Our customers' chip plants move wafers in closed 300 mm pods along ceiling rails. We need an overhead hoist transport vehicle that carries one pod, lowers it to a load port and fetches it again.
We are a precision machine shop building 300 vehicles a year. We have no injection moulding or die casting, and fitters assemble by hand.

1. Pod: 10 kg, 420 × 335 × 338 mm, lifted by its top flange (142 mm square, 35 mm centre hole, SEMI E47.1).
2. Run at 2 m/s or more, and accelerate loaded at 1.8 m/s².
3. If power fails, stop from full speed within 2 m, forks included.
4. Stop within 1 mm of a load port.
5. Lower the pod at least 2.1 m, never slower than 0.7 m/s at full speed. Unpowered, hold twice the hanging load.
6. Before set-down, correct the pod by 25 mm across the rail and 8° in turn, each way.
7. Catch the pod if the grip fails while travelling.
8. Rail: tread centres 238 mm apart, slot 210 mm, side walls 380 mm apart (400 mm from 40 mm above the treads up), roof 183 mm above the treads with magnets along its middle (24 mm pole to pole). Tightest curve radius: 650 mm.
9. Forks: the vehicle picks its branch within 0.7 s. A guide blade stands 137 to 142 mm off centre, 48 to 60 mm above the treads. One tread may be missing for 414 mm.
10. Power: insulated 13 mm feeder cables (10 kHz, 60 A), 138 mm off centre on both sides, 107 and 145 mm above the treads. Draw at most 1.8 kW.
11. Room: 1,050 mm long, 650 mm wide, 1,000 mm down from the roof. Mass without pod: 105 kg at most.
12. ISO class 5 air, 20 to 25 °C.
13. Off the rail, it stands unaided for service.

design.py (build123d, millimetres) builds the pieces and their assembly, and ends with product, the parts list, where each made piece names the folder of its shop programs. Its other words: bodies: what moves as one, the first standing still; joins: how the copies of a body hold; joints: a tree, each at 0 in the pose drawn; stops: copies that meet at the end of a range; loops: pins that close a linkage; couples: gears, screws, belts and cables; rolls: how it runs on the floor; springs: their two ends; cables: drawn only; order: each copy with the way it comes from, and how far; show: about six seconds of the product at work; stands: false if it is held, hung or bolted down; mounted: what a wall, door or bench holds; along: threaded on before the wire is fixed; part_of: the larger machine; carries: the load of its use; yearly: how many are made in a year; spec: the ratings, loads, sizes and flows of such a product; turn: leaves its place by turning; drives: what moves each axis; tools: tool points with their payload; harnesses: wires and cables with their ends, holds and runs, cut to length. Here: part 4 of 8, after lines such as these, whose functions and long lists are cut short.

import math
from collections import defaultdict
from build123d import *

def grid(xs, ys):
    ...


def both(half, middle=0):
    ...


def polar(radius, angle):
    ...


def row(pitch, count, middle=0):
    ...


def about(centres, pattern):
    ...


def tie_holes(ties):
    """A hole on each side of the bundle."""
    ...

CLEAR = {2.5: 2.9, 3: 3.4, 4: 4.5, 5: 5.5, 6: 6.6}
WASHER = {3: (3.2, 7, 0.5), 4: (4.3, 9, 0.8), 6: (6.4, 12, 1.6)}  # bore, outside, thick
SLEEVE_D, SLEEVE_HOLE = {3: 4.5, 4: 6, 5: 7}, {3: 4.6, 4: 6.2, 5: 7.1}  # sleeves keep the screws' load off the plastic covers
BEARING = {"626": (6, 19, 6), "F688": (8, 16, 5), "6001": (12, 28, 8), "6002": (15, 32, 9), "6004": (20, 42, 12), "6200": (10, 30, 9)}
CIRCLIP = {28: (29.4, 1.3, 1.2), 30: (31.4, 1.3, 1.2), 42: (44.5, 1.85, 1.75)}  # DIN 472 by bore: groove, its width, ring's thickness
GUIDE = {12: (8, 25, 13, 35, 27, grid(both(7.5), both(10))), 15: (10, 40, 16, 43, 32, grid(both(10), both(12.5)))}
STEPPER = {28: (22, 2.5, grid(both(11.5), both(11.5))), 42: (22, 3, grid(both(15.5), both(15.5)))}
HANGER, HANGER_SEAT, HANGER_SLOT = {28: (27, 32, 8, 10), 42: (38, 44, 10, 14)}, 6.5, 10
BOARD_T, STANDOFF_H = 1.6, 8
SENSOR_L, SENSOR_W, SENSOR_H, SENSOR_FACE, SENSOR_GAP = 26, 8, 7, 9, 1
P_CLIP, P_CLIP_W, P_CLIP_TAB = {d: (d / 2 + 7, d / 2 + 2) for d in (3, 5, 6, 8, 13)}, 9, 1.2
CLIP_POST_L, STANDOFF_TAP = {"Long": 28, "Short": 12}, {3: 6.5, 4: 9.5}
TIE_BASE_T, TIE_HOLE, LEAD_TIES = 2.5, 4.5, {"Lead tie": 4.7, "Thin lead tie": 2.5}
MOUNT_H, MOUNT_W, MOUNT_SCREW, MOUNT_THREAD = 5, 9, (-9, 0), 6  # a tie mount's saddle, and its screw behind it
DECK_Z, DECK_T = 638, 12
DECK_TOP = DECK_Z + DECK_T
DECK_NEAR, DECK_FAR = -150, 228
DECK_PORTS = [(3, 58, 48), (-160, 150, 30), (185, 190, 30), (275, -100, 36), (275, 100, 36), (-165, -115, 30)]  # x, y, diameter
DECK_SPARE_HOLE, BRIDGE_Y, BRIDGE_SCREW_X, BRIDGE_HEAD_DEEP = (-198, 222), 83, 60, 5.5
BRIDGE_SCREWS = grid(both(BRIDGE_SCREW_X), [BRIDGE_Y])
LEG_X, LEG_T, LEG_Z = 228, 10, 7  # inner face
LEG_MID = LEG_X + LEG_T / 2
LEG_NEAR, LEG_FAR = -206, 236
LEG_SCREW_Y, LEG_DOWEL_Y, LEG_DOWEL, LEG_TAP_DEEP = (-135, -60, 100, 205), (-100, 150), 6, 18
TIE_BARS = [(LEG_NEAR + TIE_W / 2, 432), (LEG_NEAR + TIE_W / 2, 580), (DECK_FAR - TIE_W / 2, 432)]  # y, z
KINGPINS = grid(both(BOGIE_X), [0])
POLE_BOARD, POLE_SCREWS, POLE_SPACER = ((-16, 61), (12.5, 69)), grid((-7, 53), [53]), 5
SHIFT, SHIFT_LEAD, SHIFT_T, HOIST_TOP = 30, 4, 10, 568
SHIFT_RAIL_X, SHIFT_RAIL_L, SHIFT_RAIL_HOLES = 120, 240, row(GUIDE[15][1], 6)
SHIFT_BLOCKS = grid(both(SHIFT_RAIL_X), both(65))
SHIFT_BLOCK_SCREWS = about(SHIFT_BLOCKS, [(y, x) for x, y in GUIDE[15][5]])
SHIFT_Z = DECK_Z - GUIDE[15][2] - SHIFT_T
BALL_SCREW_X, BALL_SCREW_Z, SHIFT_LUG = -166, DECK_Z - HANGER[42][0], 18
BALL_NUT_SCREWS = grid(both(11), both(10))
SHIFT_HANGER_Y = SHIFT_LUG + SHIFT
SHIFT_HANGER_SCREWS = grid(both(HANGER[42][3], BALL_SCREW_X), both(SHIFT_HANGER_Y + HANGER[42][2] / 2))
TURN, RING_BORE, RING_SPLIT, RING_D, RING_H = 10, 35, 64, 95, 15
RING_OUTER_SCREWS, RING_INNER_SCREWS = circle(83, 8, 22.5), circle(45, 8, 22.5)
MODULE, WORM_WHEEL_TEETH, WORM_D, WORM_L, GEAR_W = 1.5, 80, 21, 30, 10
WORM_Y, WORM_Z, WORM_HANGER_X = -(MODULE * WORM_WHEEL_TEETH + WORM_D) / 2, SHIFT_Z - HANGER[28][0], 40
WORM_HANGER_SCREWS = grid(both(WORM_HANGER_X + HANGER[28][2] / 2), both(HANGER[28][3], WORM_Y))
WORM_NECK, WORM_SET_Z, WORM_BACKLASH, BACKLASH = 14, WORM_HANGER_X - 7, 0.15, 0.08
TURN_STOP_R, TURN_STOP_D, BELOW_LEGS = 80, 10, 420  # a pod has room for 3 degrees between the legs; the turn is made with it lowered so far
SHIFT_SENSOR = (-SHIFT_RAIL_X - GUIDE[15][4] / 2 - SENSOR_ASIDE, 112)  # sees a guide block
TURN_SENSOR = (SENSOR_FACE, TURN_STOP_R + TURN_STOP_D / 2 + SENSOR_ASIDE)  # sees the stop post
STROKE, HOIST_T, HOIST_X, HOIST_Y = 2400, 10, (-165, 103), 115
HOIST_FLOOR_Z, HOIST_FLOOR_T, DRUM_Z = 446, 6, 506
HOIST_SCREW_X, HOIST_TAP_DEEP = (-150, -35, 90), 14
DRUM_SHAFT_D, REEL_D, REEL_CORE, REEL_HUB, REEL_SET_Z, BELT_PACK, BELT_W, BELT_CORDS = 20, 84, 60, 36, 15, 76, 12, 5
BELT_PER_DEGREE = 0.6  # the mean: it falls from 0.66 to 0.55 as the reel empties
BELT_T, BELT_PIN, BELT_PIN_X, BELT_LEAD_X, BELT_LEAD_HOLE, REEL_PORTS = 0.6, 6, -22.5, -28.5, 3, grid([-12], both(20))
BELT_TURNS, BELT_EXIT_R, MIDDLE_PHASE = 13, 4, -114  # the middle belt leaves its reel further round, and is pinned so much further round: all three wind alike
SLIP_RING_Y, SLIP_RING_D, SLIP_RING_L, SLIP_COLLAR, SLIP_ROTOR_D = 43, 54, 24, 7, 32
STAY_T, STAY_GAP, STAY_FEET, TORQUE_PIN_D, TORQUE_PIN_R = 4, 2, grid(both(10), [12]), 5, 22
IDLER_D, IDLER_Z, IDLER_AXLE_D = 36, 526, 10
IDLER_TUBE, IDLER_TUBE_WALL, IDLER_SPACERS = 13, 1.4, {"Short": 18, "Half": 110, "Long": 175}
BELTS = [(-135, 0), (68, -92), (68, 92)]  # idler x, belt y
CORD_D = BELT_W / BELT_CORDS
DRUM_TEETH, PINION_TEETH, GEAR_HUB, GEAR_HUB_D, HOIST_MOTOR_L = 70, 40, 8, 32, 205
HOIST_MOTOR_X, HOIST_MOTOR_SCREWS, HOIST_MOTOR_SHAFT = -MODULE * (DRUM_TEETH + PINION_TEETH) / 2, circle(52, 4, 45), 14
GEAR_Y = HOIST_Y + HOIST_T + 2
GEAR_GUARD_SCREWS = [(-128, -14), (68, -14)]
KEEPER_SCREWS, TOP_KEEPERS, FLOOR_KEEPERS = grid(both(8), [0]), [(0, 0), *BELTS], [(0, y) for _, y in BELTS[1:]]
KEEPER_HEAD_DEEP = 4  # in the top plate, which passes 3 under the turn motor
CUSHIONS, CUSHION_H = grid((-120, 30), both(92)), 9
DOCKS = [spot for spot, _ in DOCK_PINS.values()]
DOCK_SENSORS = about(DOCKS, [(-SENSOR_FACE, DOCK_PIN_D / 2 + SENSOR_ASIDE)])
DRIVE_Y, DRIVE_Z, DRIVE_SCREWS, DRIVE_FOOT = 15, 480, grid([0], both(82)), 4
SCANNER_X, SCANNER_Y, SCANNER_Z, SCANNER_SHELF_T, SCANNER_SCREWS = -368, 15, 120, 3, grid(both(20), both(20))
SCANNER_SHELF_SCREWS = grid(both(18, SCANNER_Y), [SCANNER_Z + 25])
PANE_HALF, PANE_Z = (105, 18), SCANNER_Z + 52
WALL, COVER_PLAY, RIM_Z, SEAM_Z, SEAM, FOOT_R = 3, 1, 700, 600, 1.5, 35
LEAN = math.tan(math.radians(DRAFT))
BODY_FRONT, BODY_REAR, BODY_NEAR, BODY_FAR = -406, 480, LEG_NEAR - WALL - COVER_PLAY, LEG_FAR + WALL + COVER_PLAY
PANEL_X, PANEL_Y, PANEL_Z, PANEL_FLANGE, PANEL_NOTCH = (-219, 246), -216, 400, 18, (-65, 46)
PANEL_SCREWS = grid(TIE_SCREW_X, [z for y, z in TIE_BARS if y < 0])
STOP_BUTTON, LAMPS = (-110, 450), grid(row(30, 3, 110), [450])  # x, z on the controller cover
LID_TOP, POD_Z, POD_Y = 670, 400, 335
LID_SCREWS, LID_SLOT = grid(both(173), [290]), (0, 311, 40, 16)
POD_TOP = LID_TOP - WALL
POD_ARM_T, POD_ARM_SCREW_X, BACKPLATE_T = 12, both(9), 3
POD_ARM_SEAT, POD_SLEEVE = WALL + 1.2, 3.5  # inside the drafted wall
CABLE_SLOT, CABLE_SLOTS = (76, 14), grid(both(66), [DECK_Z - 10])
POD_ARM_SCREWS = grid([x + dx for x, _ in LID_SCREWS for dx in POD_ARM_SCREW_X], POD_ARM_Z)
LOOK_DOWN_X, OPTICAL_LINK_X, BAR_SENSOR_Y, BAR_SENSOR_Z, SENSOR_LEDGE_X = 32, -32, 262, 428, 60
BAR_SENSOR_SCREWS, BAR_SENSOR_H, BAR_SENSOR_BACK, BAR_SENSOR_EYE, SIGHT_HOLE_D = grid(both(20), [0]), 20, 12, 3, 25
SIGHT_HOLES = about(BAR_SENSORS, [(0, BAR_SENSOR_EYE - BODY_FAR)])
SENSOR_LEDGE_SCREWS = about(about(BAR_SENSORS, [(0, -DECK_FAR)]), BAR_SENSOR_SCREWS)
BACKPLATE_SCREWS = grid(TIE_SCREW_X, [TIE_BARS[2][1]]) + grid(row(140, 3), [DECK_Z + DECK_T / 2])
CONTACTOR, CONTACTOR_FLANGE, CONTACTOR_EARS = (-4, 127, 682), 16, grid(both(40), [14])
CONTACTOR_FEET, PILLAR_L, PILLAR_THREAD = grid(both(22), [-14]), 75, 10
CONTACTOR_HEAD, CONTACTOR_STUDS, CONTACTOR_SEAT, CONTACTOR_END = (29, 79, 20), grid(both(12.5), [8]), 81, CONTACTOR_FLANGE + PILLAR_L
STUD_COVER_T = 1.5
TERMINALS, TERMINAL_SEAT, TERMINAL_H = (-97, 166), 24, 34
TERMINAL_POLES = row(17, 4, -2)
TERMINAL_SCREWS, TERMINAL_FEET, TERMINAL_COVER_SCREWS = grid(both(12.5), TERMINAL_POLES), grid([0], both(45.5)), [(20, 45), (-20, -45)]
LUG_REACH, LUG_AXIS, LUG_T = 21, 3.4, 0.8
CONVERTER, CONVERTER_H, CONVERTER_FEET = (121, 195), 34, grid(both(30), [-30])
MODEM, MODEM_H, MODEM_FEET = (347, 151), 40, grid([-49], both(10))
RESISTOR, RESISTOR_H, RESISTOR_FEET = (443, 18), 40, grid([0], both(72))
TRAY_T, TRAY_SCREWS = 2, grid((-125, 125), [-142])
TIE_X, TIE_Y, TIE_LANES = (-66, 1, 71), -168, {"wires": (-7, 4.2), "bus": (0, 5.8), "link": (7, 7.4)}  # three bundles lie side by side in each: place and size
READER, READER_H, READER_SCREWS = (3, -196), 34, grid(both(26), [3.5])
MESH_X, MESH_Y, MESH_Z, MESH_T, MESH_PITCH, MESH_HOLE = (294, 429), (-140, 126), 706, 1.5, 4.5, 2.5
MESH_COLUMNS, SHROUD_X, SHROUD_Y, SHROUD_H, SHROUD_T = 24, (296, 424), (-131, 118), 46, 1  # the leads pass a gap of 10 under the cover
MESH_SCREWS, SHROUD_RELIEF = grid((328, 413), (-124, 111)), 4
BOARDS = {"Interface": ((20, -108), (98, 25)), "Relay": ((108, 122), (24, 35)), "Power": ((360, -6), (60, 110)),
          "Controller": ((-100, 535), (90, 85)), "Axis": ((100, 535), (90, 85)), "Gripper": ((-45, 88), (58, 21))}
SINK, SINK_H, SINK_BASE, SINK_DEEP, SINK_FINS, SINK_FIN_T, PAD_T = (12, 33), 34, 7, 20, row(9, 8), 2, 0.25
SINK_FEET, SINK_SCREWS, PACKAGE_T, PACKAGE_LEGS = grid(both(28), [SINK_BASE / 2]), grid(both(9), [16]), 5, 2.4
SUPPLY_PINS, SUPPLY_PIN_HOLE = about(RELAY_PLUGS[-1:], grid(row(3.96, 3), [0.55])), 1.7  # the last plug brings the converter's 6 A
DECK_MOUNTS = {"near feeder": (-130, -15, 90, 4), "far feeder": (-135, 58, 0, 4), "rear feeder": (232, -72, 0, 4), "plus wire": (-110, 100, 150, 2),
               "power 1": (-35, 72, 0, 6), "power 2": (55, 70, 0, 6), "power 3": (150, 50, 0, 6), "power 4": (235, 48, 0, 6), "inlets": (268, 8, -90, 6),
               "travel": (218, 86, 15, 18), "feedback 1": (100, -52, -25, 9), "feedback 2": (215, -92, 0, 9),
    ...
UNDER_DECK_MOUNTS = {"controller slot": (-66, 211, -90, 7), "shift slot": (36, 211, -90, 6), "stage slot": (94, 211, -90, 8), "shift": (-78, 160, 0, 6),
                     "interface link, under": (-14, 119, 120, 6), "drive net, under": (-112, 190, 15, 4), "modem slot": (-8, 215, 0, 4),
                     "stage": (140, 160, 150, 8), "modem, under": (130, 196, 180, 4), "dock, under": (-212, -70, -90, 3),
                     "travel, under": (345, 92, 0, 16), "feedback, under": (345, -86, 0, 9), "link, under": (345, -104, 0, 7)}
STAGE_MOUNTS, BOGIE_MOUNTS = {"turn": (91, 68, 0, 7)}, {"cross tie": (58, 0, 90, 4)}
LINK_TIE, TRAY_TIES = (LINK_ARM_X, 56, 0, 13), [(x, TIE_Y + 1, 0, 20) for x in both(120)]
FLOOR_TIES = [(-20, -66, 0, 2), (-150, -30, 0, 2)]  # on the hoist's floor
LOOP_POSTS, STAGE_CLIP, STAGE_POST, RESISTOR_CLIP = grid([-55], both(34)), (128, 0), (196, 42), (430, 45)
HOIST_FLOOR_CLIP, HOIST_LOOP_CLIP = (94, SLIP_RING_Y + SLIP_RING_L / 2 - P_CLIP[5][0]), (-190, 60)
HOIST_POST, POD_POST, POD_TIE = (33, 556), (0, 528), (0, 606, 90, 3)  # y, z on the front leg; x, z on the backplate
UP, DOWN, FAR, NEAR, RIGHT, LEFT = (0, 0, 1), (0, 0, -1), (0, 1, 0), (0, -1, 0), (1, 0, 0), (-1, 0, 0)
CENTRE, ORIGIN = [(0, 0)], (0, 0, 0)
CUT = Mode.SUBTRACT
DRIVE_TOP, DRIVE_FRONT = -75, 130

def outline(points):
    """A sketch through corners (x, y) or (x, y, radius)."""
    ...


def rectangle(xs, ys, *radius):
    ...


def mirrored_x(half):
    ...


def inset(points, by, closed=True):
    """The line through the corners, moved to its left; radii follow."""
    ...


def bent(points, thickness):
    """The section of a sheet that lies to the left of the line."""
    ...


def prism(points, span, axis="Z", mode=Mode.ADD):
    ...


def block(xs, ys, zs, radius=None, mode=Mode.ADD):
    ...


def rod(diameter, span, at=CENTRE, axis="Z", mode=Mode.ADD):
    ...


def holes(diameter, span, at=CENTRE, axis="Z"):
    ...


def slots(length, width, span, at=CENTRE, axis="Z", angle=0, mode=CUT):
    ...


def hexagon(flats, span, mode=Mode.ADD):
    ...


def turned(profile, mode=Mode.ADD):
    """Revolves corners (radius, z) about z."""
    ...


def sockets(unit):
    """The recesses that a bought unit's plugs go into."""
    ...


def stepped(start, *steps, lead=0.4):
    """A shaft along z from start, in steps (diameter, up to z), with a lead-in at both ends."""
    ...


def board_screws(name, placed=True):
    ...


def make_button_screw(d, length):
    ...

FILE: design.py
def make_scanner_window():
    with BuildPart() as part:
        block(both(PANE_HALF[0] + 8), both(PANE_HALF[1] + 8), (0, 2), 12)
    return part.part


def dimple_cone(depth, floor=6, mode=Mode.ADD):
    Cone(floor, floor + depth, depth, align=(Align.CENTER, Align.CENTER, Align.MAX), mode=mode)


def dimples(places, depth, screw):
    """Sunk screw seats, formed down from the outer face."""
    with Locations(*places):
        dimple_cone(depth + WALL, 7.2)
        dimple_cone(depth, mode=CUT)
        Cylinder(SLEEVE_HOLE[screw] / 2, 2 * (depth + WALL), mode=CUT)


def make_side_panel():
    """y = 0 is its outer face, z = 0 its top. The barcode reader looks up through the notch."""
    bottom = PANEL_Z - RIM_Z
    with BuildPart() as part:
        prism(bent([(PANEL_FLANGE, 0), (0, -PANEL_FLANGE * LEAN, 5), (0, bottom)], WALL), PANEL_X, "X")
        prism(rectangle(PANEL_X, (bottom, 30), 15), (0, PANEL_FLANGE), "Y", Mode.INTERSECT)
        block(PANEL_NOTCH, (PANEL_FLANGE - 9, PANEL_FLANGE + 9), (-2 * WALL, 0), 3.5, CUT)
        dimples([facing((x, 0, z - RIM_Z), NEAR) for x, z in PANEL_SCREWS], LEG_NEAR - PANEL_Y - WALL, 4)
    return part.part


def pod_body(wall):
    """The controller cover's outside or room; y = 0 lies on the body's side, z = 0 is its bottom."""
    half, high = [(244, -50), (243, -1, 40), (237, 26, 90), (233.5, POD_Y - BODY_FAR, 44)], POD_TOP - POD_Z
    with BuildPart() as part:
        prism(inset(mirrored_x(half), wall), (-WALL, high + WALL))
        for z, inward, radius in ((wall, 1, 20), (high - wall, -1, 4)):
            split(bisect_by=Plane((0, 0, z), z_dir=(0, -LEAN, inward)))
            fillet(part.faces().sort_by(Axis.Z)[::inward][0].edges().sort_by(Axis.Y)[1:], radius - wall)
    return part.part


def make_controller_cover():
    outside, room, high, deep = pod_body(0), pod_body(WALL), POD_TOP - POD_Z, POD_Y - BODY_FAR
    screws = about([(0, -BODY_FAR)], LID_SCREWS)
    with BuildPart() as part:
        add(outside)
        add(room, mode=CUT)
        block(both(300), (-60, 1), (-WALL, high + WALL), mode=CUT)
        holes(SLEEVE_HOLE[5], (0, 2 * WALL), screws)
        holes(25, (high - 2 * WALL, high), screws)
        holes(SIGHT_HOLE_D, (0, 2 * WALL), SIGHT_HOLES)
        holes(22, (deep - WALL, deep), about([(0, -POD_Z)], [STOP_BUTTON]), "Y")
        holes(12, (deep - WALL, deep), about([(0, -POD_Z)], LAMPS), "Y")
    return part.part


def make_controller_lid():
    """y = 0 lies on the body's side, z = 0 is its top."""
    x, y, length, width = LID_SLOT
    with BuildPart() as part:
        prism(mirrored_x([(237, 0.5), (230.5, 26, 90), (227, POD_Y - BODY_FAR - 7, 37)]), (-WALL, 0))
        fillet(part.edges().group_by(Axis.Z)[-1], 1.5)
        dimples([Pos(sx, sy - BODY_FAR) for sx, sy in LID_SCREWS], POD_ARM_SEAT, 5)
        slots(length, width, (-WALL, 0), [(x, y - BODY_FAR)])
    return part.part


def make_controller_backplate():
    """Stands across y; x and z are the vehicle's. A ledge, bent out of its lower edge, carries the two sensors that look down."""
    through, root = (0, BACKPLATE_T), BAR_SENSOR_Z + 3 * BACKPLATE_T
    ledge = [(0, root), (0, BAR_SENSOR_Z, 2 * BACKPLATE_T), (BAR_SENSOR_Y + BAR_SENSOR_BACK - DECK_FAR, BAR_SENSOR_Z)]
    with BuildPart() as part:
        prism(rectangle(both(218), (POD_Z + WALL, POD_TOP - WALL), 4), through, "Y")
        block(both(SENSOR_LEDGE_X + 4), through, (POD_Z, root), mode=CUT)
        prism(bent(ledge, BACKPLATE_T), both(SENSOR_LEDGE_X), "X")
        holes(3, (BAR_SENSOR_Z, root), SENSOR_LEDGE_SCREWS)
        holes(CLEAR[4], through, BACKPLATE_SCREWS + POD_ARM_SCREWS, "Y")
        holes(3, through, board_screws("Controller") + board_screws("Axis"), "Y")
        holes(4, through, [POD_POST], "Y")
        holes(TIE_HOLE, through, tie_holes([POD_TIE]), "Y")
        slots(*CABLE_SLOT, through, CABLE_SLOTS, "Y")
    return part.part


def make_slot_grommet(slot, sheet):
    length, width = slot
    with BuildPart() as part:
        for more, span in ((4, (-1, 0)), (0, (0, sheet)), (4, (sheet, sheet + 1))):
            slots(length + more, width + more, span, axis="Y", mode=Mode.ADD)
        slots(length - 2, width - 2, (-1, sheet + 1), axis="Y")
    return part.part


def make_controller_cover_arm():
    """y = 0 lies on the backplate."""
    screw = LID_SCREWS[0][1] - DECK_FAR - BACKPLATE_T
    with BuildPart() as part:
        block(both(15), (0, screw + 15), both(POD_ARM_T / 2))
        holes(5, both(POD_ARM_T / 2), [(0, screw)])
        holes(4, (0, 12), grid(POD_ARM_SCREW_X, [0]), "Y")
    return part.part


def make_power_shroud():
    """A tray under the perforated cover, whose walls keep fingers from the power board. The cover's pillars clamp it on the deck."""
    with BuildPart() as part:
        for (start, end), (low, high), axis in ((SHROUD_X, SHROUD_Y, "Y"), (SHROUD_Y, SHROUD_X, "X")):
            walls = [(start, SHROUD_H), (start, 0, 2 * SHROUD_T), (end, 0, 2 * SHROUD_T), (end, SHROUD_H)]
            prism(bent(walls, SHROUD_T), (low + 3 * SHROUD_T, high - 3 * SHROUD_T), axis)
        for x, y in grid(SHROUD_X, SHROUD_Y):
            block(both(SHROUD_RELIEF, x), both(SHROUD_RELIEF, y), (0, SHROUD_RELIEF), mode=CUT)
        holes(8, (0, SHROUD_T), board_screws("Power"))
        holes(CLEAR[3], (0, SHROUD_T), MESH_SCREWS)
        slots(30, 4, SHROUD_X, grid(row(40, 5, BOARDS["Power"][0][1]), [16]), "X")
    return part.part


def make_perforated_cover():
    (x0, x1), (y0, y1), corner, margin = MESH_X, MESH_Y, 12, 9
    across = MESH_PITCH * math.sin(math.radians(60))
    field = [(x1 - margin - i * across, y0 + margin + (j + i % 2 / 2) * MESH_PITCH)
             for i in range(MESH_COLUMNS) for j in range(int((y1 - y0 - 2 * margin) / MESH_PITCH) + 1)]
    field = [p for p in field if min(math.dist(p, screw) for screw in MESH_SCREWS) > 5]
    rim = outline([(x0, y0), (x1 - corner, y0), (x1, y0 + corner), (x1, y1 - corner), (x1 - corner, y1), (x0, y1)]).wire()
    rounds = [(p, MESH_HOLE) for p in field] + [(p, CLEAR[3]) for p in MESH_SCREWS]
    with BuildPart() as part:
        extrude(Face(rim, [Wire.make_circle(d / 2, Plane((*p, 0))) for p, d in rounds]), MESH_T, dir=UP, clean=False)
    return part.part


# ================================================================ electrical equipment
def package_legs(count):
    return row(10.9 / (count - 1), count)


def make_board(name):
    (u, v), (x, y) = BOARDS[name]
    with BuildPart() as part:
        block(both(x), both(y), (0, BOARD_T), 2)
        holes(3.2, (0, BOARD_T), board_screws(name, placed=False))
        if name == "Relay":
            holes(SUPPLY_PIN_HOLE, (0, BOARD_T), about([(-u, -v)], SUPPLY_PINS))
        if name == "Power":
            holes(3.2, (0, BOARD_T), about([SINK], SINK_FEET))
            holes(1.5, (0, BOARD_T), [(SINK[0] + x + leg, SINK[1] - PAD_T - PACKAGE_LEGS) for (x, _), legs in zip(SINK_SCREWS, (3, 2)) for leg in package_legs(legs)])
    return part.part


def make_heat_sink():
    """Extruded along z; the transistor and the diode lie on its face y = 0."""
    tip, root = 0.8, 2
    fins = [corner for x in SINK_FINS for left, right in [both(SINK_FIN_T / 2, x)]
            for corner in ((left, SINK_BASE, root), (left, SINK_DEEP, tip), (right, SINK_DEEP, tip), (right, SINK_BASE, root))]
    with BuildPart() as part:
        prism([(fins[0][0], 0, tip), *fins[1:-1], (fins[-1][0], 0, tip)], (0, SINK_H))
        holes(3, (0, SINK_BASE), SINK_SCREWS, "Y")
        holes(3, (0, 9), SINK_FEET)
    return part.part


def make_power_package(legs):
    """TO-247. The origin is on its back, in the screw hole."""
    sole = -SINK_SCREWS[0][1] - POLE_SPACER - BOARD_T - 1
    with BuildPart() as part:
        block(both(7.9), (-PACKAGE_T, 0), (-15, 6))
        for x in package_legs(legs):
            block(both(0.68, x), both(0.3, -PACKAGE_LEGS), (sole, -15))
        holes(3.6, (-PACKAGE_T, 0), axis="Y")
    return part.part


def make_insulating_pad():
    with BuildPart() as part:
        block(both(8.9), (-PAD_T, 0), (-16, 9))
        holes(3.1, (-PAD_T, 0), axis="Y")
    return part.part


def make_port_bushing(port):
    """Snaps into the deck from above; z = 0 is the deck's top."""
    r = port / 2
    with BuildPart() as part:
        turned([(r - 1.2, -DECK_T - 2), (r - 0.4, -DECK_T - 2), (r + 0.4, -DECK_T), (r, -DECK_T), (r, 0), (r + 2, 0), (r + 2, 1.5), (r - 1.2, 1.5, 1)])
        with Locations((0, 0, -DECK_T)), PolarLocations(r, 4, 45):
            Box(6, 2, 1.5 * DECK_T, mode=CUT)
    return part.part


def make_contactor_bracket():
    """y = 0 is the face that the contactor stands on, z = 0 the deck."""
    middle = CONTACTOR[2] - DECK_TOP
    with BuildPart() as part:
        prism(bent([(-22, 0), (0, 0, 4), (0, middle + 22)], 2), both(48), "X")
        holes(CLEAR[4], (0, 2), CONTACTOR_FEET)
        holes(CLEAR[4], (-2, 0), about([(0, middle)], CONTACTOR_EARS), "Y")
    return part.part


def make_contactor_pillar():
    with BuildPart() as part:
        hexagon(7, (0, PILLAR_L))
        for end in (0, PILLAR_L):
            holes(4, both(PILLAR_THREAD, end))
    return part.part


def make_contactor():
    """Lies on its side: its foot at y = 0, its main terminals at the far end, a barrier between them."""
    x, y, z = CONTACTOR_HEAD
    with BuildPart() as part:
        block(both(47), (0, CONTACTOR_FLANGE), both(21), 2)
        block(both(32), (0, 62), both(22), 2)
        block(both(x), (0, y), both(z), 2)
        block(both(2), (0, CONTACTOR_END), both(z - 2))
        rod(9, (0, CONTACTOR_SEAT), CONTACTOR_STUDS, "Y")
        holes(4, (CONTACTOR_SEAT - 9, CONTACTOR_SEAT), CONTACTOR_STUDS, "Y")
        block(both(25.5), (3, 47), (21.6, 22), 3, CUT)
        slots(13, 2, (20, 22), grid(both(16), [57]))
        holes(CLEAR[4], (0, CONTACTOR_FLANGE), CONTACTOR_EARS, "Y")
    return part.part


def make_contactor_cover():
    """A clear hood over the main terminals, screwed to the pillar. The lugs' insulated barrels pass over its sides."""
    (x, y, z), t = CONTACTOR_HEAD, STUD_COVER_T
    side, top, rim, face, wall = x + 1, z + 1, y - 6, CONTACTOR_END, (CONTACTOR_END, CONTACTOR_END + t)
    skirt, ear = (2 - z, 3), CONTACTOR_EARS[0]
    with BuildPart() as part:
        prism(bent([(-side, rim), (-side, face, t), (side, face, t), (side, rim)], t), skirt)
        prism(bent([(rim, top), (face, top, t), (face, -top, t), (rim, -top)], t), both(side - t), "X")
        prism(rectangle((ear[0] - 6, 0), (ear[1] - 8, ear[1] + 4), 1), wall, "Y")
        holes(CLEAR[4], wall, [ear], "Y")
    return part.part


def make_terminal_block():
    with BuildPart() as part:
        block(both(28), both(52), (0, TERMINAL_H), 1)
        with Locations(*[(x, y, TERMINAL_H) for x, y in grid(both(18), TERMINAL_POLES)]):
            Box(24, 13, 2 * (TERMINAL_H - TERMINAL_SEAT), mode=CUT)
        holes(4, (TERMINAL_SEAT - 9, TERMINAL_SEAT), TERMINAL_SCREWS)
        holes(CLEAR[4], (0, TERMINAL_H), TERMINAL_FEET)
        holes(11, (TERMINAL_H - 7, TERMINAL_H), TERMINAL_FEET)
        holes(3, (TERMINAL_H - 8, TERMINAL_H), TERMINAL_COVER_SCREWS)
        block(both(5), both(33, -1), (TERMINAL_H - 1, TERMINAL_H), 1, CUT)
    return part.part


def make_terminal_marker():
    with BuildPart() as part:
        block(both(5), both(33, -1), (0, 1), 1)
    return part.part


def make_terminal_cover():
    with BuildPart() as part:
        block(both(28), both(52), (0, 1.5), 1)
        holes(CLEAR[3], (0, 1.5), TERMINAL_COVER_SCREWS)
    return part.part


def make_ring_lug():
    """Its barrel points to +x."""
    with BuildPart() as part:
        rod(9, (0, LUG_T))
        block((0, 9), both(2.5), (0, LUG_T))
        rod(6.4, (7, LUG_REACH), [(0, LUG_AXIS)], "X")
        holes(4.3, (0, LUG_T))
    return part.part


def footed_case(name, half_x, half_y, high, foot_xs, foot_ys, feet):
    with BuildPart() as part:
        block(both(half_x), both(half_y), (0, high), 3)
        fillet(part.edges().group_by(Axis.Z)[-1], 2)
        block(foot_xs, foot_ys, (0, 2), 2)
        holes(CLEAR[4], (0, 2), feet)
        sockets(name)
    return part.part


def make_converter():
    return footed_case("Converter", 44, 24, CONVERTER_H, both(38), (-35, 0), CONVERTER_FEET)


def make_modem():
    return footed_case("Modem", 43, 17, MODEM_H, (-55, 0), both(16), MODEM_FEET)


def make_braking_resistor():
    with BuildPart() as part:
        block(both(12), both(78), (0, RESISTOR_H))
        with Locations(*[(x, 0, RESISTOR_H) for x in row(4, 5)]):
            Box(1.6, 156, 4, mode=CUT)
        holes(CLEAR[4], (0, 2), RESISTOR_FEET)
        holes(9, (2, RESISTOR_H), RESISTOR_FEET)
    return part.part


def make_harness_tray():
    with BuildPart() as part:
        prism(mirrored_x([(45, -206, 3), (45, -188, 3), (135, -188, 3), (135, -135, 3)]), (0, TRAY_T))
        holes(CLEAR[4], (0, TRAY_T), TRAY_SCREWS)
        holes(CLEAR[3], (0, TRAY_T), about([READER], READER_SCREWS))
        holes(TIE_HOLE, (0, TRAY_T), tie_holes(TRAY_TIES))
    return part.part


def cable_tie(lanes, base):
    """A tie on its base, drawn tight round bundles (place and size) that run along x."""
    (y0, d0), (y1, d1) = lanes[0], lanes[-1]
    side, axis = y0 - d0 / 2, TIE_BASE_T + d0 / 2
    with BuildPart() as part:
        block(both(base[0] / 2), both(base[1] / 2), (0, TIE_BASE_T), 1)
        block(both(3), (side - 5, side - 0.2), (axis - 1, axis + 4))
        for band, mode in ((1, Mode.ADD), (0, CUT)):
            for y, bore in {lanes[0], lanes[-1]}:
                rod(bore + 2 * band, both(2), [(y, TIE_BASE_T + bore / 2)], "X", mode)
            if y1 > y0:
                prism([(y0, TIE_BASE_T), (y1, TIE_BASE_T), (y1, TIE_BASE_T + d1 + band), (y0, TIE_BASE_T + d0 + band)], both(2), "X", mode)
    return part.part


def make_harness_tie():
    return cable_tie(list(TIE_LANES.values()), (19, 19))


def make_lead_tie(kind):
    return cable_tie([(0, LEAD_TIES[kind])], (12, 8))


def make_tie_mount():
    """The bundle lies on its saddle along x, and the tie passes through under it."""
    screw = make_button_screw(4, MOUNT_THREAD + 1.5)
    with BuildPart() as part:
        block((MOUNT_SCREW[0] - 4.5, 4), both(MOUNT_W / 2), (0, 1.5), 1)
        block(both(4), both(MOUNT_W / 2), (0, MOUNT_H), 1)
        block(both(2.6), both(MOUNT_W / 2), (1.5, MOUNT_H - 1.5), mode=CUT)
        with Locations((*MOUNT_SCREW, 1.5)):
            add(screw)
    return part.part


def make_board_support():
    with BuildPart() as part:
        stepped(0, (12, 1.5), (5, STANDOFF_H))
    return part.part


def make_edge_strip(sheet, length):
    """Pushed over a sheet's edge (z = 0), which runs along x."""
    with BuildPart() as part:
        prism(rectangle(both(sheet / 2 + 1), (-5, 1.2), 1), both(length / 2), "X")
        block(both(length / 2), both(sheet / 2), (-5, 0), mode=CUT)
    return part.part


def make_p_clip(cable):
    """The screw is at the origin; the cable runs along x."""
    aside, high = P_CLIP[cable]
    with BuildPart() as part:
        block(both(P_CLIP_W / 2), (-P_CLIP_W / 2, aside), (0, P_CLIP_TAB))
        rod(2 * high - 0.2, both(P_CLIP_W / 2 + 1), [P_CLIP[cable]], "X")
        holes(cable, both(P_CLIP_W), [P_CLIP[cable]], "X")
        holes(4.3, (0, P_CLIP_TAB))
    return part.part


def make_barcode_reader():
    with BuildPart() as part:
        prism(mirrored_x([(21, -9), (21, -1), (31, -1), (31, 8)]), (0, READER_H))
        block(both(16), both(5), (READER_H - 1, READER_H), 2, CUT)
        holes(3, (0, 8), READER_SCREWS)
        sockets("Barcode reader")
    return part.part


def make_servo_drive(name, width):
    """Its back is z = 0, its length lies along y."""
    with BuildPart() as part:
        block(both(width / 2), both(88), (0, DRIVE_FOOT), 2)
        block(both(width / 2), both(DRIVE_TOP), (0, DRIVE_FRONT), 2)
        with Locations(*[(x, 0, 22) for x in row(7, width // 8)]):
            Box(4, 150, 30, mode=CUT)
        holes(CLEAR[5], (0, DRIVE_FOOT), DRIVE_SCREWS)
        sockets(name)
    return part.part


def make_scanner_shelf():
    """The origin is under the scanner's middle."""
    wall = -LEG_X - LEG_T - SCANNER_X
    with BuildPart() as part:
        prism(bent([(-26, -SCANNER_SHELF_T), (wall, -SCANNER_SHELF_T, 2 * SCANNER_SHELF_T + 1), (wall, 36)], SCANNER_SHELF_T), both(30), "Y")
        holes(CLEAR[3], (-SCANNER_SHELF_T, 0), SCANNER_SCREWS)
        holes(CLEAR[4], both(SCANNER_SHELF_T, wall), about([(-SCANNER_Y, -SCANNER_Z)], SCANNER_SHELF_SCREWS), "X")
    return part.part


def make_obstacle_scanner():
    with BuildPart() as part:
        block(both(25), both(25), (0, 40), 4)
        turned([(0, 40), (22, 40), (19, 70, 4), (0, 70)])
        holes(3, (0, 7), SCANNER_SCREWS)
        sockets("Obstacle scanner")
    return part.part


def make_bar_sensor():
    """Hangs under its seat (z = 0) and looks down."""
    with BuildPart() as part:
        block(both(25), (-6, BAR_SENSOR_BACK), (-BAR_SENSOR_H, 0), 2)
        slots(24, 9, (-BAR_SENSOR_H, 1 - BAR_SENSOR_H), [(0, BAR_SENSOR_EYE)])
        holes(CLEAR[3], (-BAR_SENSOR_H, 0), BAR_SENSOR_SCREWS)
    return part.part


def make_stop_button():
    with BuildPart() as part:
        turned([(0, -35), (11, -35), (11, 0), (15, 0), (15, 4), (9, 4), (9, 9), (16, 9), (16, 17, 5), (0, 17)])
    return part.part


def make_status_lamp():
    with BuildPart() as part:
        turned([(0, -22), (6, -22), (6, 0), (8, 0), (8, 6, 4), (0, 6)])
    return part.part


def make_panel_nut(thread):
    with BuildPart() as part:
        hexagon(thread + 5, (0, 4))
        holes(thread, (0, 4))
    return part.part


# ================================================================ putting it together
PLACES, BODIES = defaultdict(list), defaultdict(list)
JOINS, JOINTS, STOPS, LOOPS, COUPLES, DRIVES, SPRINGS, CABLES, HARNESSES = ([] for _ in range(9))
HOLDS, LUGS, STAGES = {}, {}, {}  # by the names that the harnesses know them by
HERE = Location()


def facing(point, way, x_way=None):
    """A place whose z points along way."""
    return Location(Plane(point, x_way or (FAR if way[0] else RIGHT), way))


def seats(spots, level, way=UP):
    """Places on a face that lies at level and looks along way."""
    axis = [abs(w) for w in way].index(1)
    return [facing((*spot[:axis], level, *spot[axis:]), way) for spot in spots]


def listed(vector):
    return [round(v, 4) for v in vector]

class Bench:
    """An assembly in its own coordinates. Notes each copy's place, body and joins, in the order in which it is fitted."""

    def __init__(self, body, frame=HERE, steps=None):
        self.body, self.frame, self.steps = body, frame, [] if steps is None else steps

    def aside(self, body=None, frame=HERE):
        """A group that is built apart."""
        return Bench(body or self.body, self.frame * frame)

    def within(self, frame=HERE, body=None):
        """The same assembly, in other coordinates or on another body."""
        return Bench(body or self.body, self.frame * frame, self.steps)

    def point(self, *xyz):
        return listed((self.frame * Pos(*xyz)).position)

    def way(self, way, place=HERE):
        return listed((self.frame * place * Pos(*way)).position - (self.frame * place).position)

    def copy(self, piece, place=HERE, body=None, **joins):
        PLACES[piece].append(self.frame * place)
        name = f"{piece}-{len(PLACES[piece])}"
        BODIES[body or self.body].append(name)
        JOINS.extend([name, other, how] for how, other in joins.items() if other)
        return name

    def step(self, names, way, travel=60, **words):
        self.steps.append({"put": names, "from": way, "travel": travel, **words} if self.steps else {"put": names})

    def put(self, piece, place=HERE, come=None, travel=60, body=None, **joins):
        """One copy; it comes along its own z unless told."""
        name = self.copy(piece, place, body, **joins)
        self.step([name], self.way(come) if come else self.way(UP, place), travel)
        return name

    def put_all(self, piece, places, travel=40, aside=None, **joins):
        names = [self.copy(piece, place, **joins) for place in places]
        self.step(names, self.way(UP, places[0]), travel, **{"aside": aside} if aside else {})
        return names

    def form(self, piece, places, how, **joins):
        """Wound or poured where it lies."""
        names = [self.copy(piece, place, **joins) for place in places]
        self.steps.append({"put": names, "in_place": how})
        return names

    def screws(self, size, spots, level, way=UP, kind="Cap", washer=None, aside=None, sleeved=None):
        if sleeved:
            d = int(size[1])
            self.put_all(f"Sleeve M{d}x{sleeved}", seats(spots, level, way), 10)
            level += sum(way) * WASHER[d][2] if d in WASHER else 0
        if washer:
            self.put_all(f"Washer M{washer}", seats(spots, level, way), 10)
            level += sum(way) * WASHER[washer][2]
        return self.put_all(f"{kind} screw {size}", seats(spots, level, way), int(size.split("x")[1]) + 2, aside)

    def unit(self, come, *parts, travel=60):
        """The parts (piece, place, body) of a bought unit, which go in together."""
        names = [self.copy(*part) for part in parts]
        self.step(names, self.way(come), travel)
        return names

    def bearing(self, number, place, come, seat, shaft_body, shaft=None):
        """Pressed into the seat or on the shaft that is named; gives its inner ring."""
        outer = self.copy(f"Bearing {number} outer ring", place, press=seat)
        inner = self.copy(f"Bearing {number} inner ring", place, shaft_body, press=shaft)
        self.step([outer, inner], self.way(come))
        return inner

    def mount(self, name, group, come, travel=100):
        self.steps.append({"group": name, "steps": group.steps})
        self.step([f"@{name}"], self.way(come), travel)

    def hold(self, name, at, along=RIGHT, **holder):
        """Notes where a bundle is held, and by what."""
        HOLDS[name] = {**holder, "at": self.point(*at), "along": self.way(along)}

    def wire(self, stage):
        """Notes that harnesses are laid or plugged after the last step."""
        STAGES[stage] = self.steps[-1]["put"][-1]

    def joint(self, name, kind, on, at, axis, span=None, moves=None, **words):
        JOINTS.append({"name": name, "type": kind, "on": on, "moves": moves or name, "at": self.point(*at), "axis": self.way(axis),
                       **({"range": span} if span else {}), **words})


def drive(joint, by, rated, peak, speed, brake):
    DRIVES.append({"joint": joint, "by": by, "rated": rated, "peak": peak, "speed": speed, "brake": brake})


def fit_guide(bench, name, size, place, hole_x, blocks):
    """A profile rail with its blocks (x, body); they are pushed aside for the screws that they cover."""
    rail, (high, _, _, length, _, _) = bench.within(place), GUIDE[size]
    _, *names = rail.unit(UP, (f"{name} rail",), *[(f"{name} guide block", Pos(x, 0), body) for x, body in blocks], travel=30)
    clear = length / 2 + 4
    pushed = {h: {name: rail.way((h - x + math.copysign(clear, x - h), 0, 0)) for name, (x, _) in zip(names, blocks) if abs(h - x) < clear} for h in hole_x}
    rail.screws("M3x10", [(h, 0) for h in hole_x if not pushed[h]], high - 4.5)
    for h in filter(pushed.get, hole_x):
        rail.screws("M3x10", [(h, 0)], high - 4.5, aside=pushed[h])


def fit_sensor(bench, place):
    sensor = bench.within(place)
    sensor.put("Proximity sensor", travel=20)
    sensor.screws("M3x12", CENTRE, SENSOR_H)


def fit_earth_lug(bench, name, place):
    """On a screw of its own; the seat and the thread are masked for anodising."""
    lug = bench.within(place)
    LUGS[name] = lug.put("Ring lug", travel=20)
    lug.screws("M4x8", CENTRE, LUG_T, kind="Pan")


def fit_clips(bench, place, bundles, post=None):
    """One clip, or two back to back under one screw, for bundles (name: diameter) that run along x."""
    clip = bench.within(place)
    if post:
        clip.put(f"{post} clip post", travel=20)
        clip = clip.within(Pos(0, 0, CLIP_POST_L[post]))
    for k, (name, bundle) in enumerate(bundles.items()):
        seat = clip.within(Pos(0, 0, k * P_CLIP_TAB) * Rot(0, 0, 180 * k))
        seat.hold(name, (0, *P_CLIP[bundle]), by=seat.put(f"P-clip {bundle}", travel=20))
    clip.screws("M4x10" if k else "M4x8", CENTRE, len(bundles) * P_CLIP_TAB, kind="Button" if k else "Pan")


def fit_mounts(bench, mounts, level, way=UP, prefix=""):
    for name, (u, v, heading, bundle) in mounts.items():
        along = (0, *polar(1, heading)) if way[0] else (*polar(1, heading), 0)
        seat = bench.within(facing((level, u, v) if way[0] else (u, v, level), way, along))
        seat.hold(prefix + name, (0, 0, MOUNT_H + bundle / 2), tie=seat.put("Tie mount", travel=15))


def fit_lead_tie(bench, name, place, on, kind="Lead tie"):
    seat = bench.within(place)
    seat.hold(name, (0, 0, TIE_BASE_T + LEAD_TIES[kind] / 2), by=seat.put(kind, travel=15, glue=on))


def note_tie(bench, name, tie, level, on):
    """A tie through two holes of a plate, whose top is at level."""
    x, y, heading, bundle = tie
    bench.hold(name, (x, y, level + bundle / 2), (*polar(1, heading), 0), tie=on)


def fit_end_bearing(bench, size, length, rotor, shaft, join="glue"):
    """The hanger and bearing at the far end of a screw or worm; the motor's flange is the origin. A motor's own shaft takes retaining compound."""
    end = bench.aside(frame=Pos(0, 0, length))
    JOINS.append([end.bearing("626", HERE, DOWN, end.put(f"Bearing hanger {size}"), rotor), shaft, join])
    bench.mount(f"{rotor} bearing", end, UP, 30)


def fit_roller_bearing(roller, hub, shaft_body, shaft=None):
    _, outside, width = BEARING["6200"]
    roller.bearing("6200", Pos(0, 0, -width / 2), DOWN, hub, shaft_body, shaft)
    roller.put(f"Circlip {outside}", Pos(0, 0, -width / 2 - CIRCLIP[outside][2]), DOWN, 20, snap=hub)


def fit_bearing_pair(bench, number, levels, housing, shaft_body, spacers):
    """Two bearings with their spacers (piece: body) between them, and a circlip over them; gives the inner rings."""
    _, outside, width = BEARING[number]
    lower = bench.bearing(number, Pos(0, 0, levels[0]), UP, housing, shaft_body)
    for piece, body in spacers.items():
        bench.put(piece, body=body)
    upper = bench.bearing(number, Pos(0, 0, levels[1]), UP, housing, shaft_body)
    bench.put(f"Circlip {outside}", Pos(0, 0, levels[1] + width), snap=housing)
    return lower, upper


def build_frame(main):
    deck = main.put("Deck", Pos(0, 0, DECK_Z))
    for x, y, diameter in DECK_PORTS:
        main.put(f"Port bushing {diameter}", Pos(x, y, DECK_TOP), travel=20, snap=deck)
    main.put("Cable bridge", Pos(0, BRIDGE_Y, DECK_Z), DOWN)
    main.screws("M5x20", BRIDGE_SCREWS, DECK_TOP - BRIDGE_HEAD_DEEP)
    for x, y in KINGPINS:
        main.put("Kingpin", Pos(x, y, DECK_Z), DOWN, 230)
    for side in both(1):
        leg = main.put("Leg", Pos(side * LEG_MID, 0), DOWN)
        main.put_all("Leg dowel", seats(grid([side * LEG_MID], LEG_DOWEL_Y), DECK_Z - 10), press=leg)
        main.screws("M6x25", grid([side * LEG_MID], LEG_SCREW_Y), DECK_TOP)
    for y, z in TIE_BARS:
        main.put("Tie bar", Pos(0, y, z), FAR if y > 0 else NEAR)
        for side in both(1):
            main.screws("M6x25", [(y, z)], side * (LEG_X + LEG_T), (side, 0, 0))
    for x in both(SHIFT_RAIL_X):
        fit_guide(main, "Shift", 15, facing((x, 0, DECK_Z), DOWN, FAR), SHIFT_RAIL_HOLES, [(y, "shift") for bx, y in SHIFT_BLOCKS if bx == x])
    fit_sensor(main, facing((*SHIFT_SENSOR, DECK_Z), DOWN, FAR))
    fit_mounts(main, DECK_MOUNTS, DECK_TOP)
    fit_mounts(main, UNDER_DECK_MOUNTS, DECK_Z, DOWN)
    fit_clips(main, facing((*STAGE_POST, DECK_Z), DOWN, FAR), {"stage loop, deck": 8}, "Long")
    fit_clips(main, facing((*RESISTOR_CLIP, DECK_Z), DOWN, FAR), {"resistor clip": 5})


def build_stages(main):
    stage = main.aside("shift")
    plate = stage.put("Shift plate", Pos(0, 0, SHIFT_Z))
    ring = Pos(0, 0, SHIFT_Z - RING_H)
    stage.unit(DOWN, ("Slewing outer ring", ring), ("Slewing inner ring", ring, "hoist"))
    stage.screws("M4x20", RING_OUTER_SCREWS, SHIFT_Z - RING_H + 4, DOWN)
    fit_sensor(stage, facing((*TURN_SENSOR, SHIFT_Z), DOWN))
    fit_clips(stage, facing((*STAGE_CLIP, SHIFT_Z), DOWN, NEAR), {"stage loop, stage": 8})
    fit_mounts(stage, STAGE_MOUNTS, SHIFT_Z, DOWN)

    turning = stage.within(body="hoist")
    wheel = turning.put("Worm wheel", Pos(0, 0, WORM_Z), DOWN)
    top = turning.aside(frame=Pos(0, 0, HOIST_TOP - HOIST_T))
    top.put("Hoist top plate")
    for spot in TOP_KEEPERS:
        top.put("Belt keeper", Pos(*spot), DOWN)
    top.screws("M3x12", about(TOP_KEEPERS, KEEPER_SCREWS), HOIST_T - KEEPER_HEAD_DEEP)
    post = top.put("Turn stop post", Pos(0, TURN_STOP_R, HOIST_T))
    top.screws("M5x20", [(0, TURN_STOP_R)], 0, DOWN)
    turning.mount("hoist top", top, DOWN)
    turning.screws("M4x45", RING_INNER_SCREWS, HOIST_TOP - HOIST_T, DOWN)

    flange = WORM_HANGER_X + HANGER[28][2]
    gear = stage.aside(frame=facing((flange, WORM_Y, WORM_Z), LEFT, UP))
    turn_motor = gear.unit(UP, ("Turn motor case",), ("Turn motor shaft", Rot(0, 0, 90), "worm"))
    gear.put("Motor hanger 28")
    gear.screws("M2.5x10", STEPPER[28][2], HANGER_SEAT)
    on_worm = gear.within(facing((0, 0, flange), DOWN, FAR), "worm")
    worm = on_worm.put("Worm", come=DOWN)
    on_worm.put("Set screw M4x6", facing((-8, 0, WORM_SET_Z), LEFT), travel=10)
    fit_end_bearing(gear, 28, flange + WORM_HANGER_X, "worm", worm, "press")
    stage.mount("worm drive", gear, NEAR)
    stage.screws("M4x20", WORM_HANGER_SCREWS, SHIFT_Z + SHIFT_T)

    flange = SHIFT_HANGER_Y + HANGER[42][2]
    feed = stage.aside("frame", facing((BALL_SCREW_X, flange, BALL_SCREW_Z), NEAR, UP))
    case, screw = feed.unit(UP, ("Shift motor case",), ("Shift screw", HERE, "shift screw"))
    hanger = feed.put("Motor hanger 42", travel=130)
    feed.screws("M3x10", STEPPER[42][2], HANGER_SEAT)
    nut = feed.put("Shift nut", facing((0, 0, flange), RIGHT), UP, 100, "shift")
    fit_end_bearing(feed, 42, flange + SHIFT_HANGER_Y, "shift screw", screw)
    stage.mount("shift drive", feed, DOWN, 8)
    stage.screws("M4x16", about([(BALL_SCREW_X, 0)], BALL_NUT_SCREWS), SHIFT_Z + SHIFT_T)

    main.mount("stages", stage, DOWN, 650)
    main.within(body="shift").put_all("Cap screw M3x10", seats(SHIFT_BLOCK_SCREWS, SHIFT_Z + 3.5, DOWN), 100)
    main.screws("M4x20", SHIFT_HANGER_SCREWS, DECK_TOP)

    main.joint("shift", "slide", "frame", (0, 0, SHIFT_Z), FAR, both(SHIFT))
    main.joint("shift screw", "hinge", "frame", (BALL_SCREW_X, 0, BALL_SCREW_Z), FAR)
    main.joint("turn", "hinge", "shift", (0, 0, SHIFT_Z - RING_H / 2), UP, both(TURN), "hoist", after={"drum": BELOW_LEGS / BELT_PER_DEGREE})
    main.joint("worm", "hinge", "shift", (0, WORM_Y, WORM_Z), RIGHT)
    STOPS.extend([{"joint": "shift", "at": SHIFT, "between": [plate, hanger]}, {"joint": "shift", "at": -SHIFT, "between": [plate, "Bearing hanger 42-1"]}])
    STOPS.extend({"joint": "turn", "at": at, "between": [post, plate]} for at in both(TURN))
    COUPLES.append({"follows": "shift screw", "drive": "shift", "ratio": -360 / SHIFT_LEAD, "between": [screw, nut], "unit": True})
    COUPLES.append({"follows": "worm", "drive": "turn", "ratio": -WORM_WHEEL_TEETH, "between": [worm, wheel]})
    drive("shift", [case, screw], 400, 550, 60, False)  # 0.3 N m on a lead of 4
    drive("turn", turn_motor, 3, 4, 30, True)  # 0.1 N m through the worm, which locks itself in place of a brake


def fit_slip_ring(drum):
    drum.within(Pos(0, 0, SLIP_RING_Y)).unit(UP, ("Slip ring stator", HERE, "hoist"), ("Slip ring rotor",), travel=130)
    drum.put("Set screw M4x6", facing((SLIP_ROTOR_D / 2, 0, SLIP_RING_Y - SLIP_COLLAR / 2), RIGHT), travel=20)


def build_hoist(main):
    hoist = main.aside("hoist", Pos(0, 0, DRUM_Z))
    outer, width = HOIST_Y + HOIST_T, BEARING["6002"][2]
    hoist.put("Hoist motor side", Pos(0, HOIST_Y))
    ring = hoist.bearing("6002", facing((0, HOIST_Y - 1, 0), FAR), NEAR, None, "drum")
    flange = facing((HOIST_MOTOR_X, HOIST_Y, 0), FAR)
    motor = hoist.unit(NEAR, ("Hoist motor case", flange), ("Hoist motor shaft", flange, "pinion"))
    hoist.screws("M5x12", about([(HOIST_MOTOR_X, 0)], HOIST_MOTOR_SCREWS), outer - 5, FAR)

    drum = hoist.aside("drum", facing(ORIGIN, FAR))
    shaft = drum.put("Drum shaft", press=ring)
    for y in sorted(y for _, y in BELTS):
        drum.put("Key 6x20", Pos(DRUM_SHAFT_D / 2 - 3.5, 0, y + 8), RIGHT, press=shaft)
        reel, phased = drum.put("Belt reel" if y else "Middle belt reel", Pos(0, 0, y), travel=270), drum.within(Rot(0, 0, 0 if y else MIDDLE_PHASE))
        drum.put("Set screw M4x6", facing((DRUM_SHAFT_D / 2 + 8.5, 0, y + REEL_SET_Z), RIGHT), travel=30)
        pin = phased.put("Belt pin", Pos(BELT_PIN_X, 0, y - 8.5), travel=25, press=reel)
        phased.form("Hoist belt" if y else "Middle hoist belt", [Pos(0, 0, y)], "wound", tie=pin)
        if y < SLIP_RING_Y:
            phased.put("Lead grommet", Pos(BELT_LEAD_X, 0, y + 10), travel=20, glue=reel)
        if y == 0:
            fit_slip_ring(drum)
    drum.wire("drum")
    hoist.mount("drum", drum, NEAR)

    for x in sorted({x for x, _ in BELTS}):
        idlers = hoist.aside(frame=facing((x, 0, IDLER_Z - DRUM_Z), FAR))
        idlers.put("Idler axle")
        half, carried = BEARING["6200"][2] / 2, [(k + 1, y) for k, (at, y) in enumerate(BELTS) if at == x]
        *before, last = ("Half", "Half") if len(carried) == 1 else ("Short", "Long", "Short")
        for (number, y), kind in zip(carried, before):
            idler = idlers.aside(f"idler {number}", Pos(0, 0, y))
            fit_roller_bearing(idler, idler.put("Belt idler"), "hoist")
            idlers.put(f"{kind} idler spacer", Pos(0, 0, y - half - IDLER_SPACERS[kind]), travel=240)
            idlers.mount(idler.body, idler, UP, 240)
            idler.joint(idler.body, "hinge", "hoist", ORIGIN, UP)
        idlers.put(f"{last} idler spacer", Pos(0, 0, y + half), travel=240)
        hoist.mount(f"idlers at {x}", idlers, UP)
        hoist.screws("M5x20", [(x, IDLER_Z - DRUM_Z)], outer, FAR)

    plain = hoist.aside()
    plain.put("Hoist plain side", Pos(0, -HOIST_Y))
    plain.bearing("6002", facing((0, 1 - HOIST_Y - width, 0), FAR), FAR, None, "drum", shaft)
    hoist.mount("plain side", plain, NEAR)
    hoist.screws("M5x20", [(x, IDLER_Z - DRUM_Z) for x, _ in BELTS[:2]], -outer, NEAR)

    gears = []
    for piece, body, x, bore, on in (("Hoist pinion", "pinion", HOIST_MOTOR_X, HOIST_MOTOR_SHAFT, motor[1]), ("Drum gear", "drum", 0, BEARING["6002"][0], shaft)):
        end = hoist.within(facing((x, GEAR_Y, 0), FAR), body)
        end.put("Key 5x14", Pos(bore / 2 - 3, 0, 9.5), RIGHT, 15, press=on)
        gears.append(end.put(piece))
        end.put("Set screw M4x6", facing((bore / 2 + 8, 0, GEAR_W + GEAR_HUB / 2), RIGHT), travel=10)

    floor = hoist.aside(frame=Pos(0, 0, HOIST_FLOOR_Z - DRUM_Z))
    plate = floor.put("Hoist floor")
    for spot in DOCKS:
        floor.put("Dock bush", Pos(*spot), DOWN, press=plate)
    for spot in DOCK_SENSORS:
        fit_sensor(floor, Pos(*spot, HOIST_FLOOR_T))
    for place in seats(FLOOR_KEEPERS, HOIST_FLOOR_T, DOWN):
        floor.put("Belt keeper", place, UP)
    floor.screws("M3x12", about(FLOOR_KEEPERS, KEEPER_SCREWS), 0, DOWN)
    for spot in CUSHIONS:
        floor.put("Cushion", Pos(*spot), DOWN)
    fit_clips(floor, Pos(*HOIST_FLOOR_CLIP, HOIST_FLOOR_T), {"slip ring clip": 5})
    fit_clips(floor, Pos(*HOIST_LOOP_CLIP, HOIST_FLOOR_T) * Rot(0, 0, 90), {"hoist loop, hoist": 13})
    for k, tie in enumerate(FLOOR_TIES):
        note_tie(floor, f"floor {k + 1}", tie, HOIST_FLOOR_T, plate)
    floor.put("Slip ring stay", Pos(0, SLIP_RING_Y, DRUM_Z - HOIST_FLOOR_Z))
    floor.screws("M4x10", about([(0, SLIP_RING_Y)], STAY_FEET), 0, DOWN)
    hoist.mount("hoist floor", floor, DOWN)
    hoist.screws("M5x16", grid(HOIST_SCREW_X, both(HOIST_Y + HOIST_T / 2)), HOIST_FLOOR_Z - DRUM_Z, DOWN)

    hoist.wire("hoist")
    main.mount("hoist", hoist, DOWN, 600)
    hung = main.within(Pos(0, 0, DRUM_Z), "hoist")
    for sign in both(1):
        hung.screws("M5x20", grid(HOIST_SCREW_X, [HOIST_TOP - HOIST_T / 2 - DRUM_Z]), sign * outer, (0, sign, 0))
    hung.put("Gear guard", Pos(0, outer), FAR, 40)
    hung.screws("M4x10", GEAR_GUARD_SCREWS, outer + 3, FAR)

    hoist.joint("drum", "hinge", "hoist", ORIGIN, NEAR, (0, STROKE / BELT_PER_DEGREE))
    hoist.joint("pinion", "hinge", "hoist", (HOIST_MOTOR_X, HOIST_Y, 0), NEAR)
    hoist.joint("lower", "cord", "hoist", (0, 0, (BELT_PACK + CORD_D) / 2), DOWN, (0, STROKE), "gripper")
    COUPLES.append({"follows": "pinion", "drive": "drum", "ratio": -DRUM_TEETH / PINION_TEETH, "between": gears})
    COUPLES.append({"follows": "lower", "drive": "drum", "ratio": BELT_PER_DEGREE, "drum": "Middle belt reel-1"})
    drive("drum", motor, 14, 15, 1470, True)  # 1.27 N m at 3000 rpm through 7 x 1.75; the hoist drive is limited to 15 N m here, to spare the idler axles
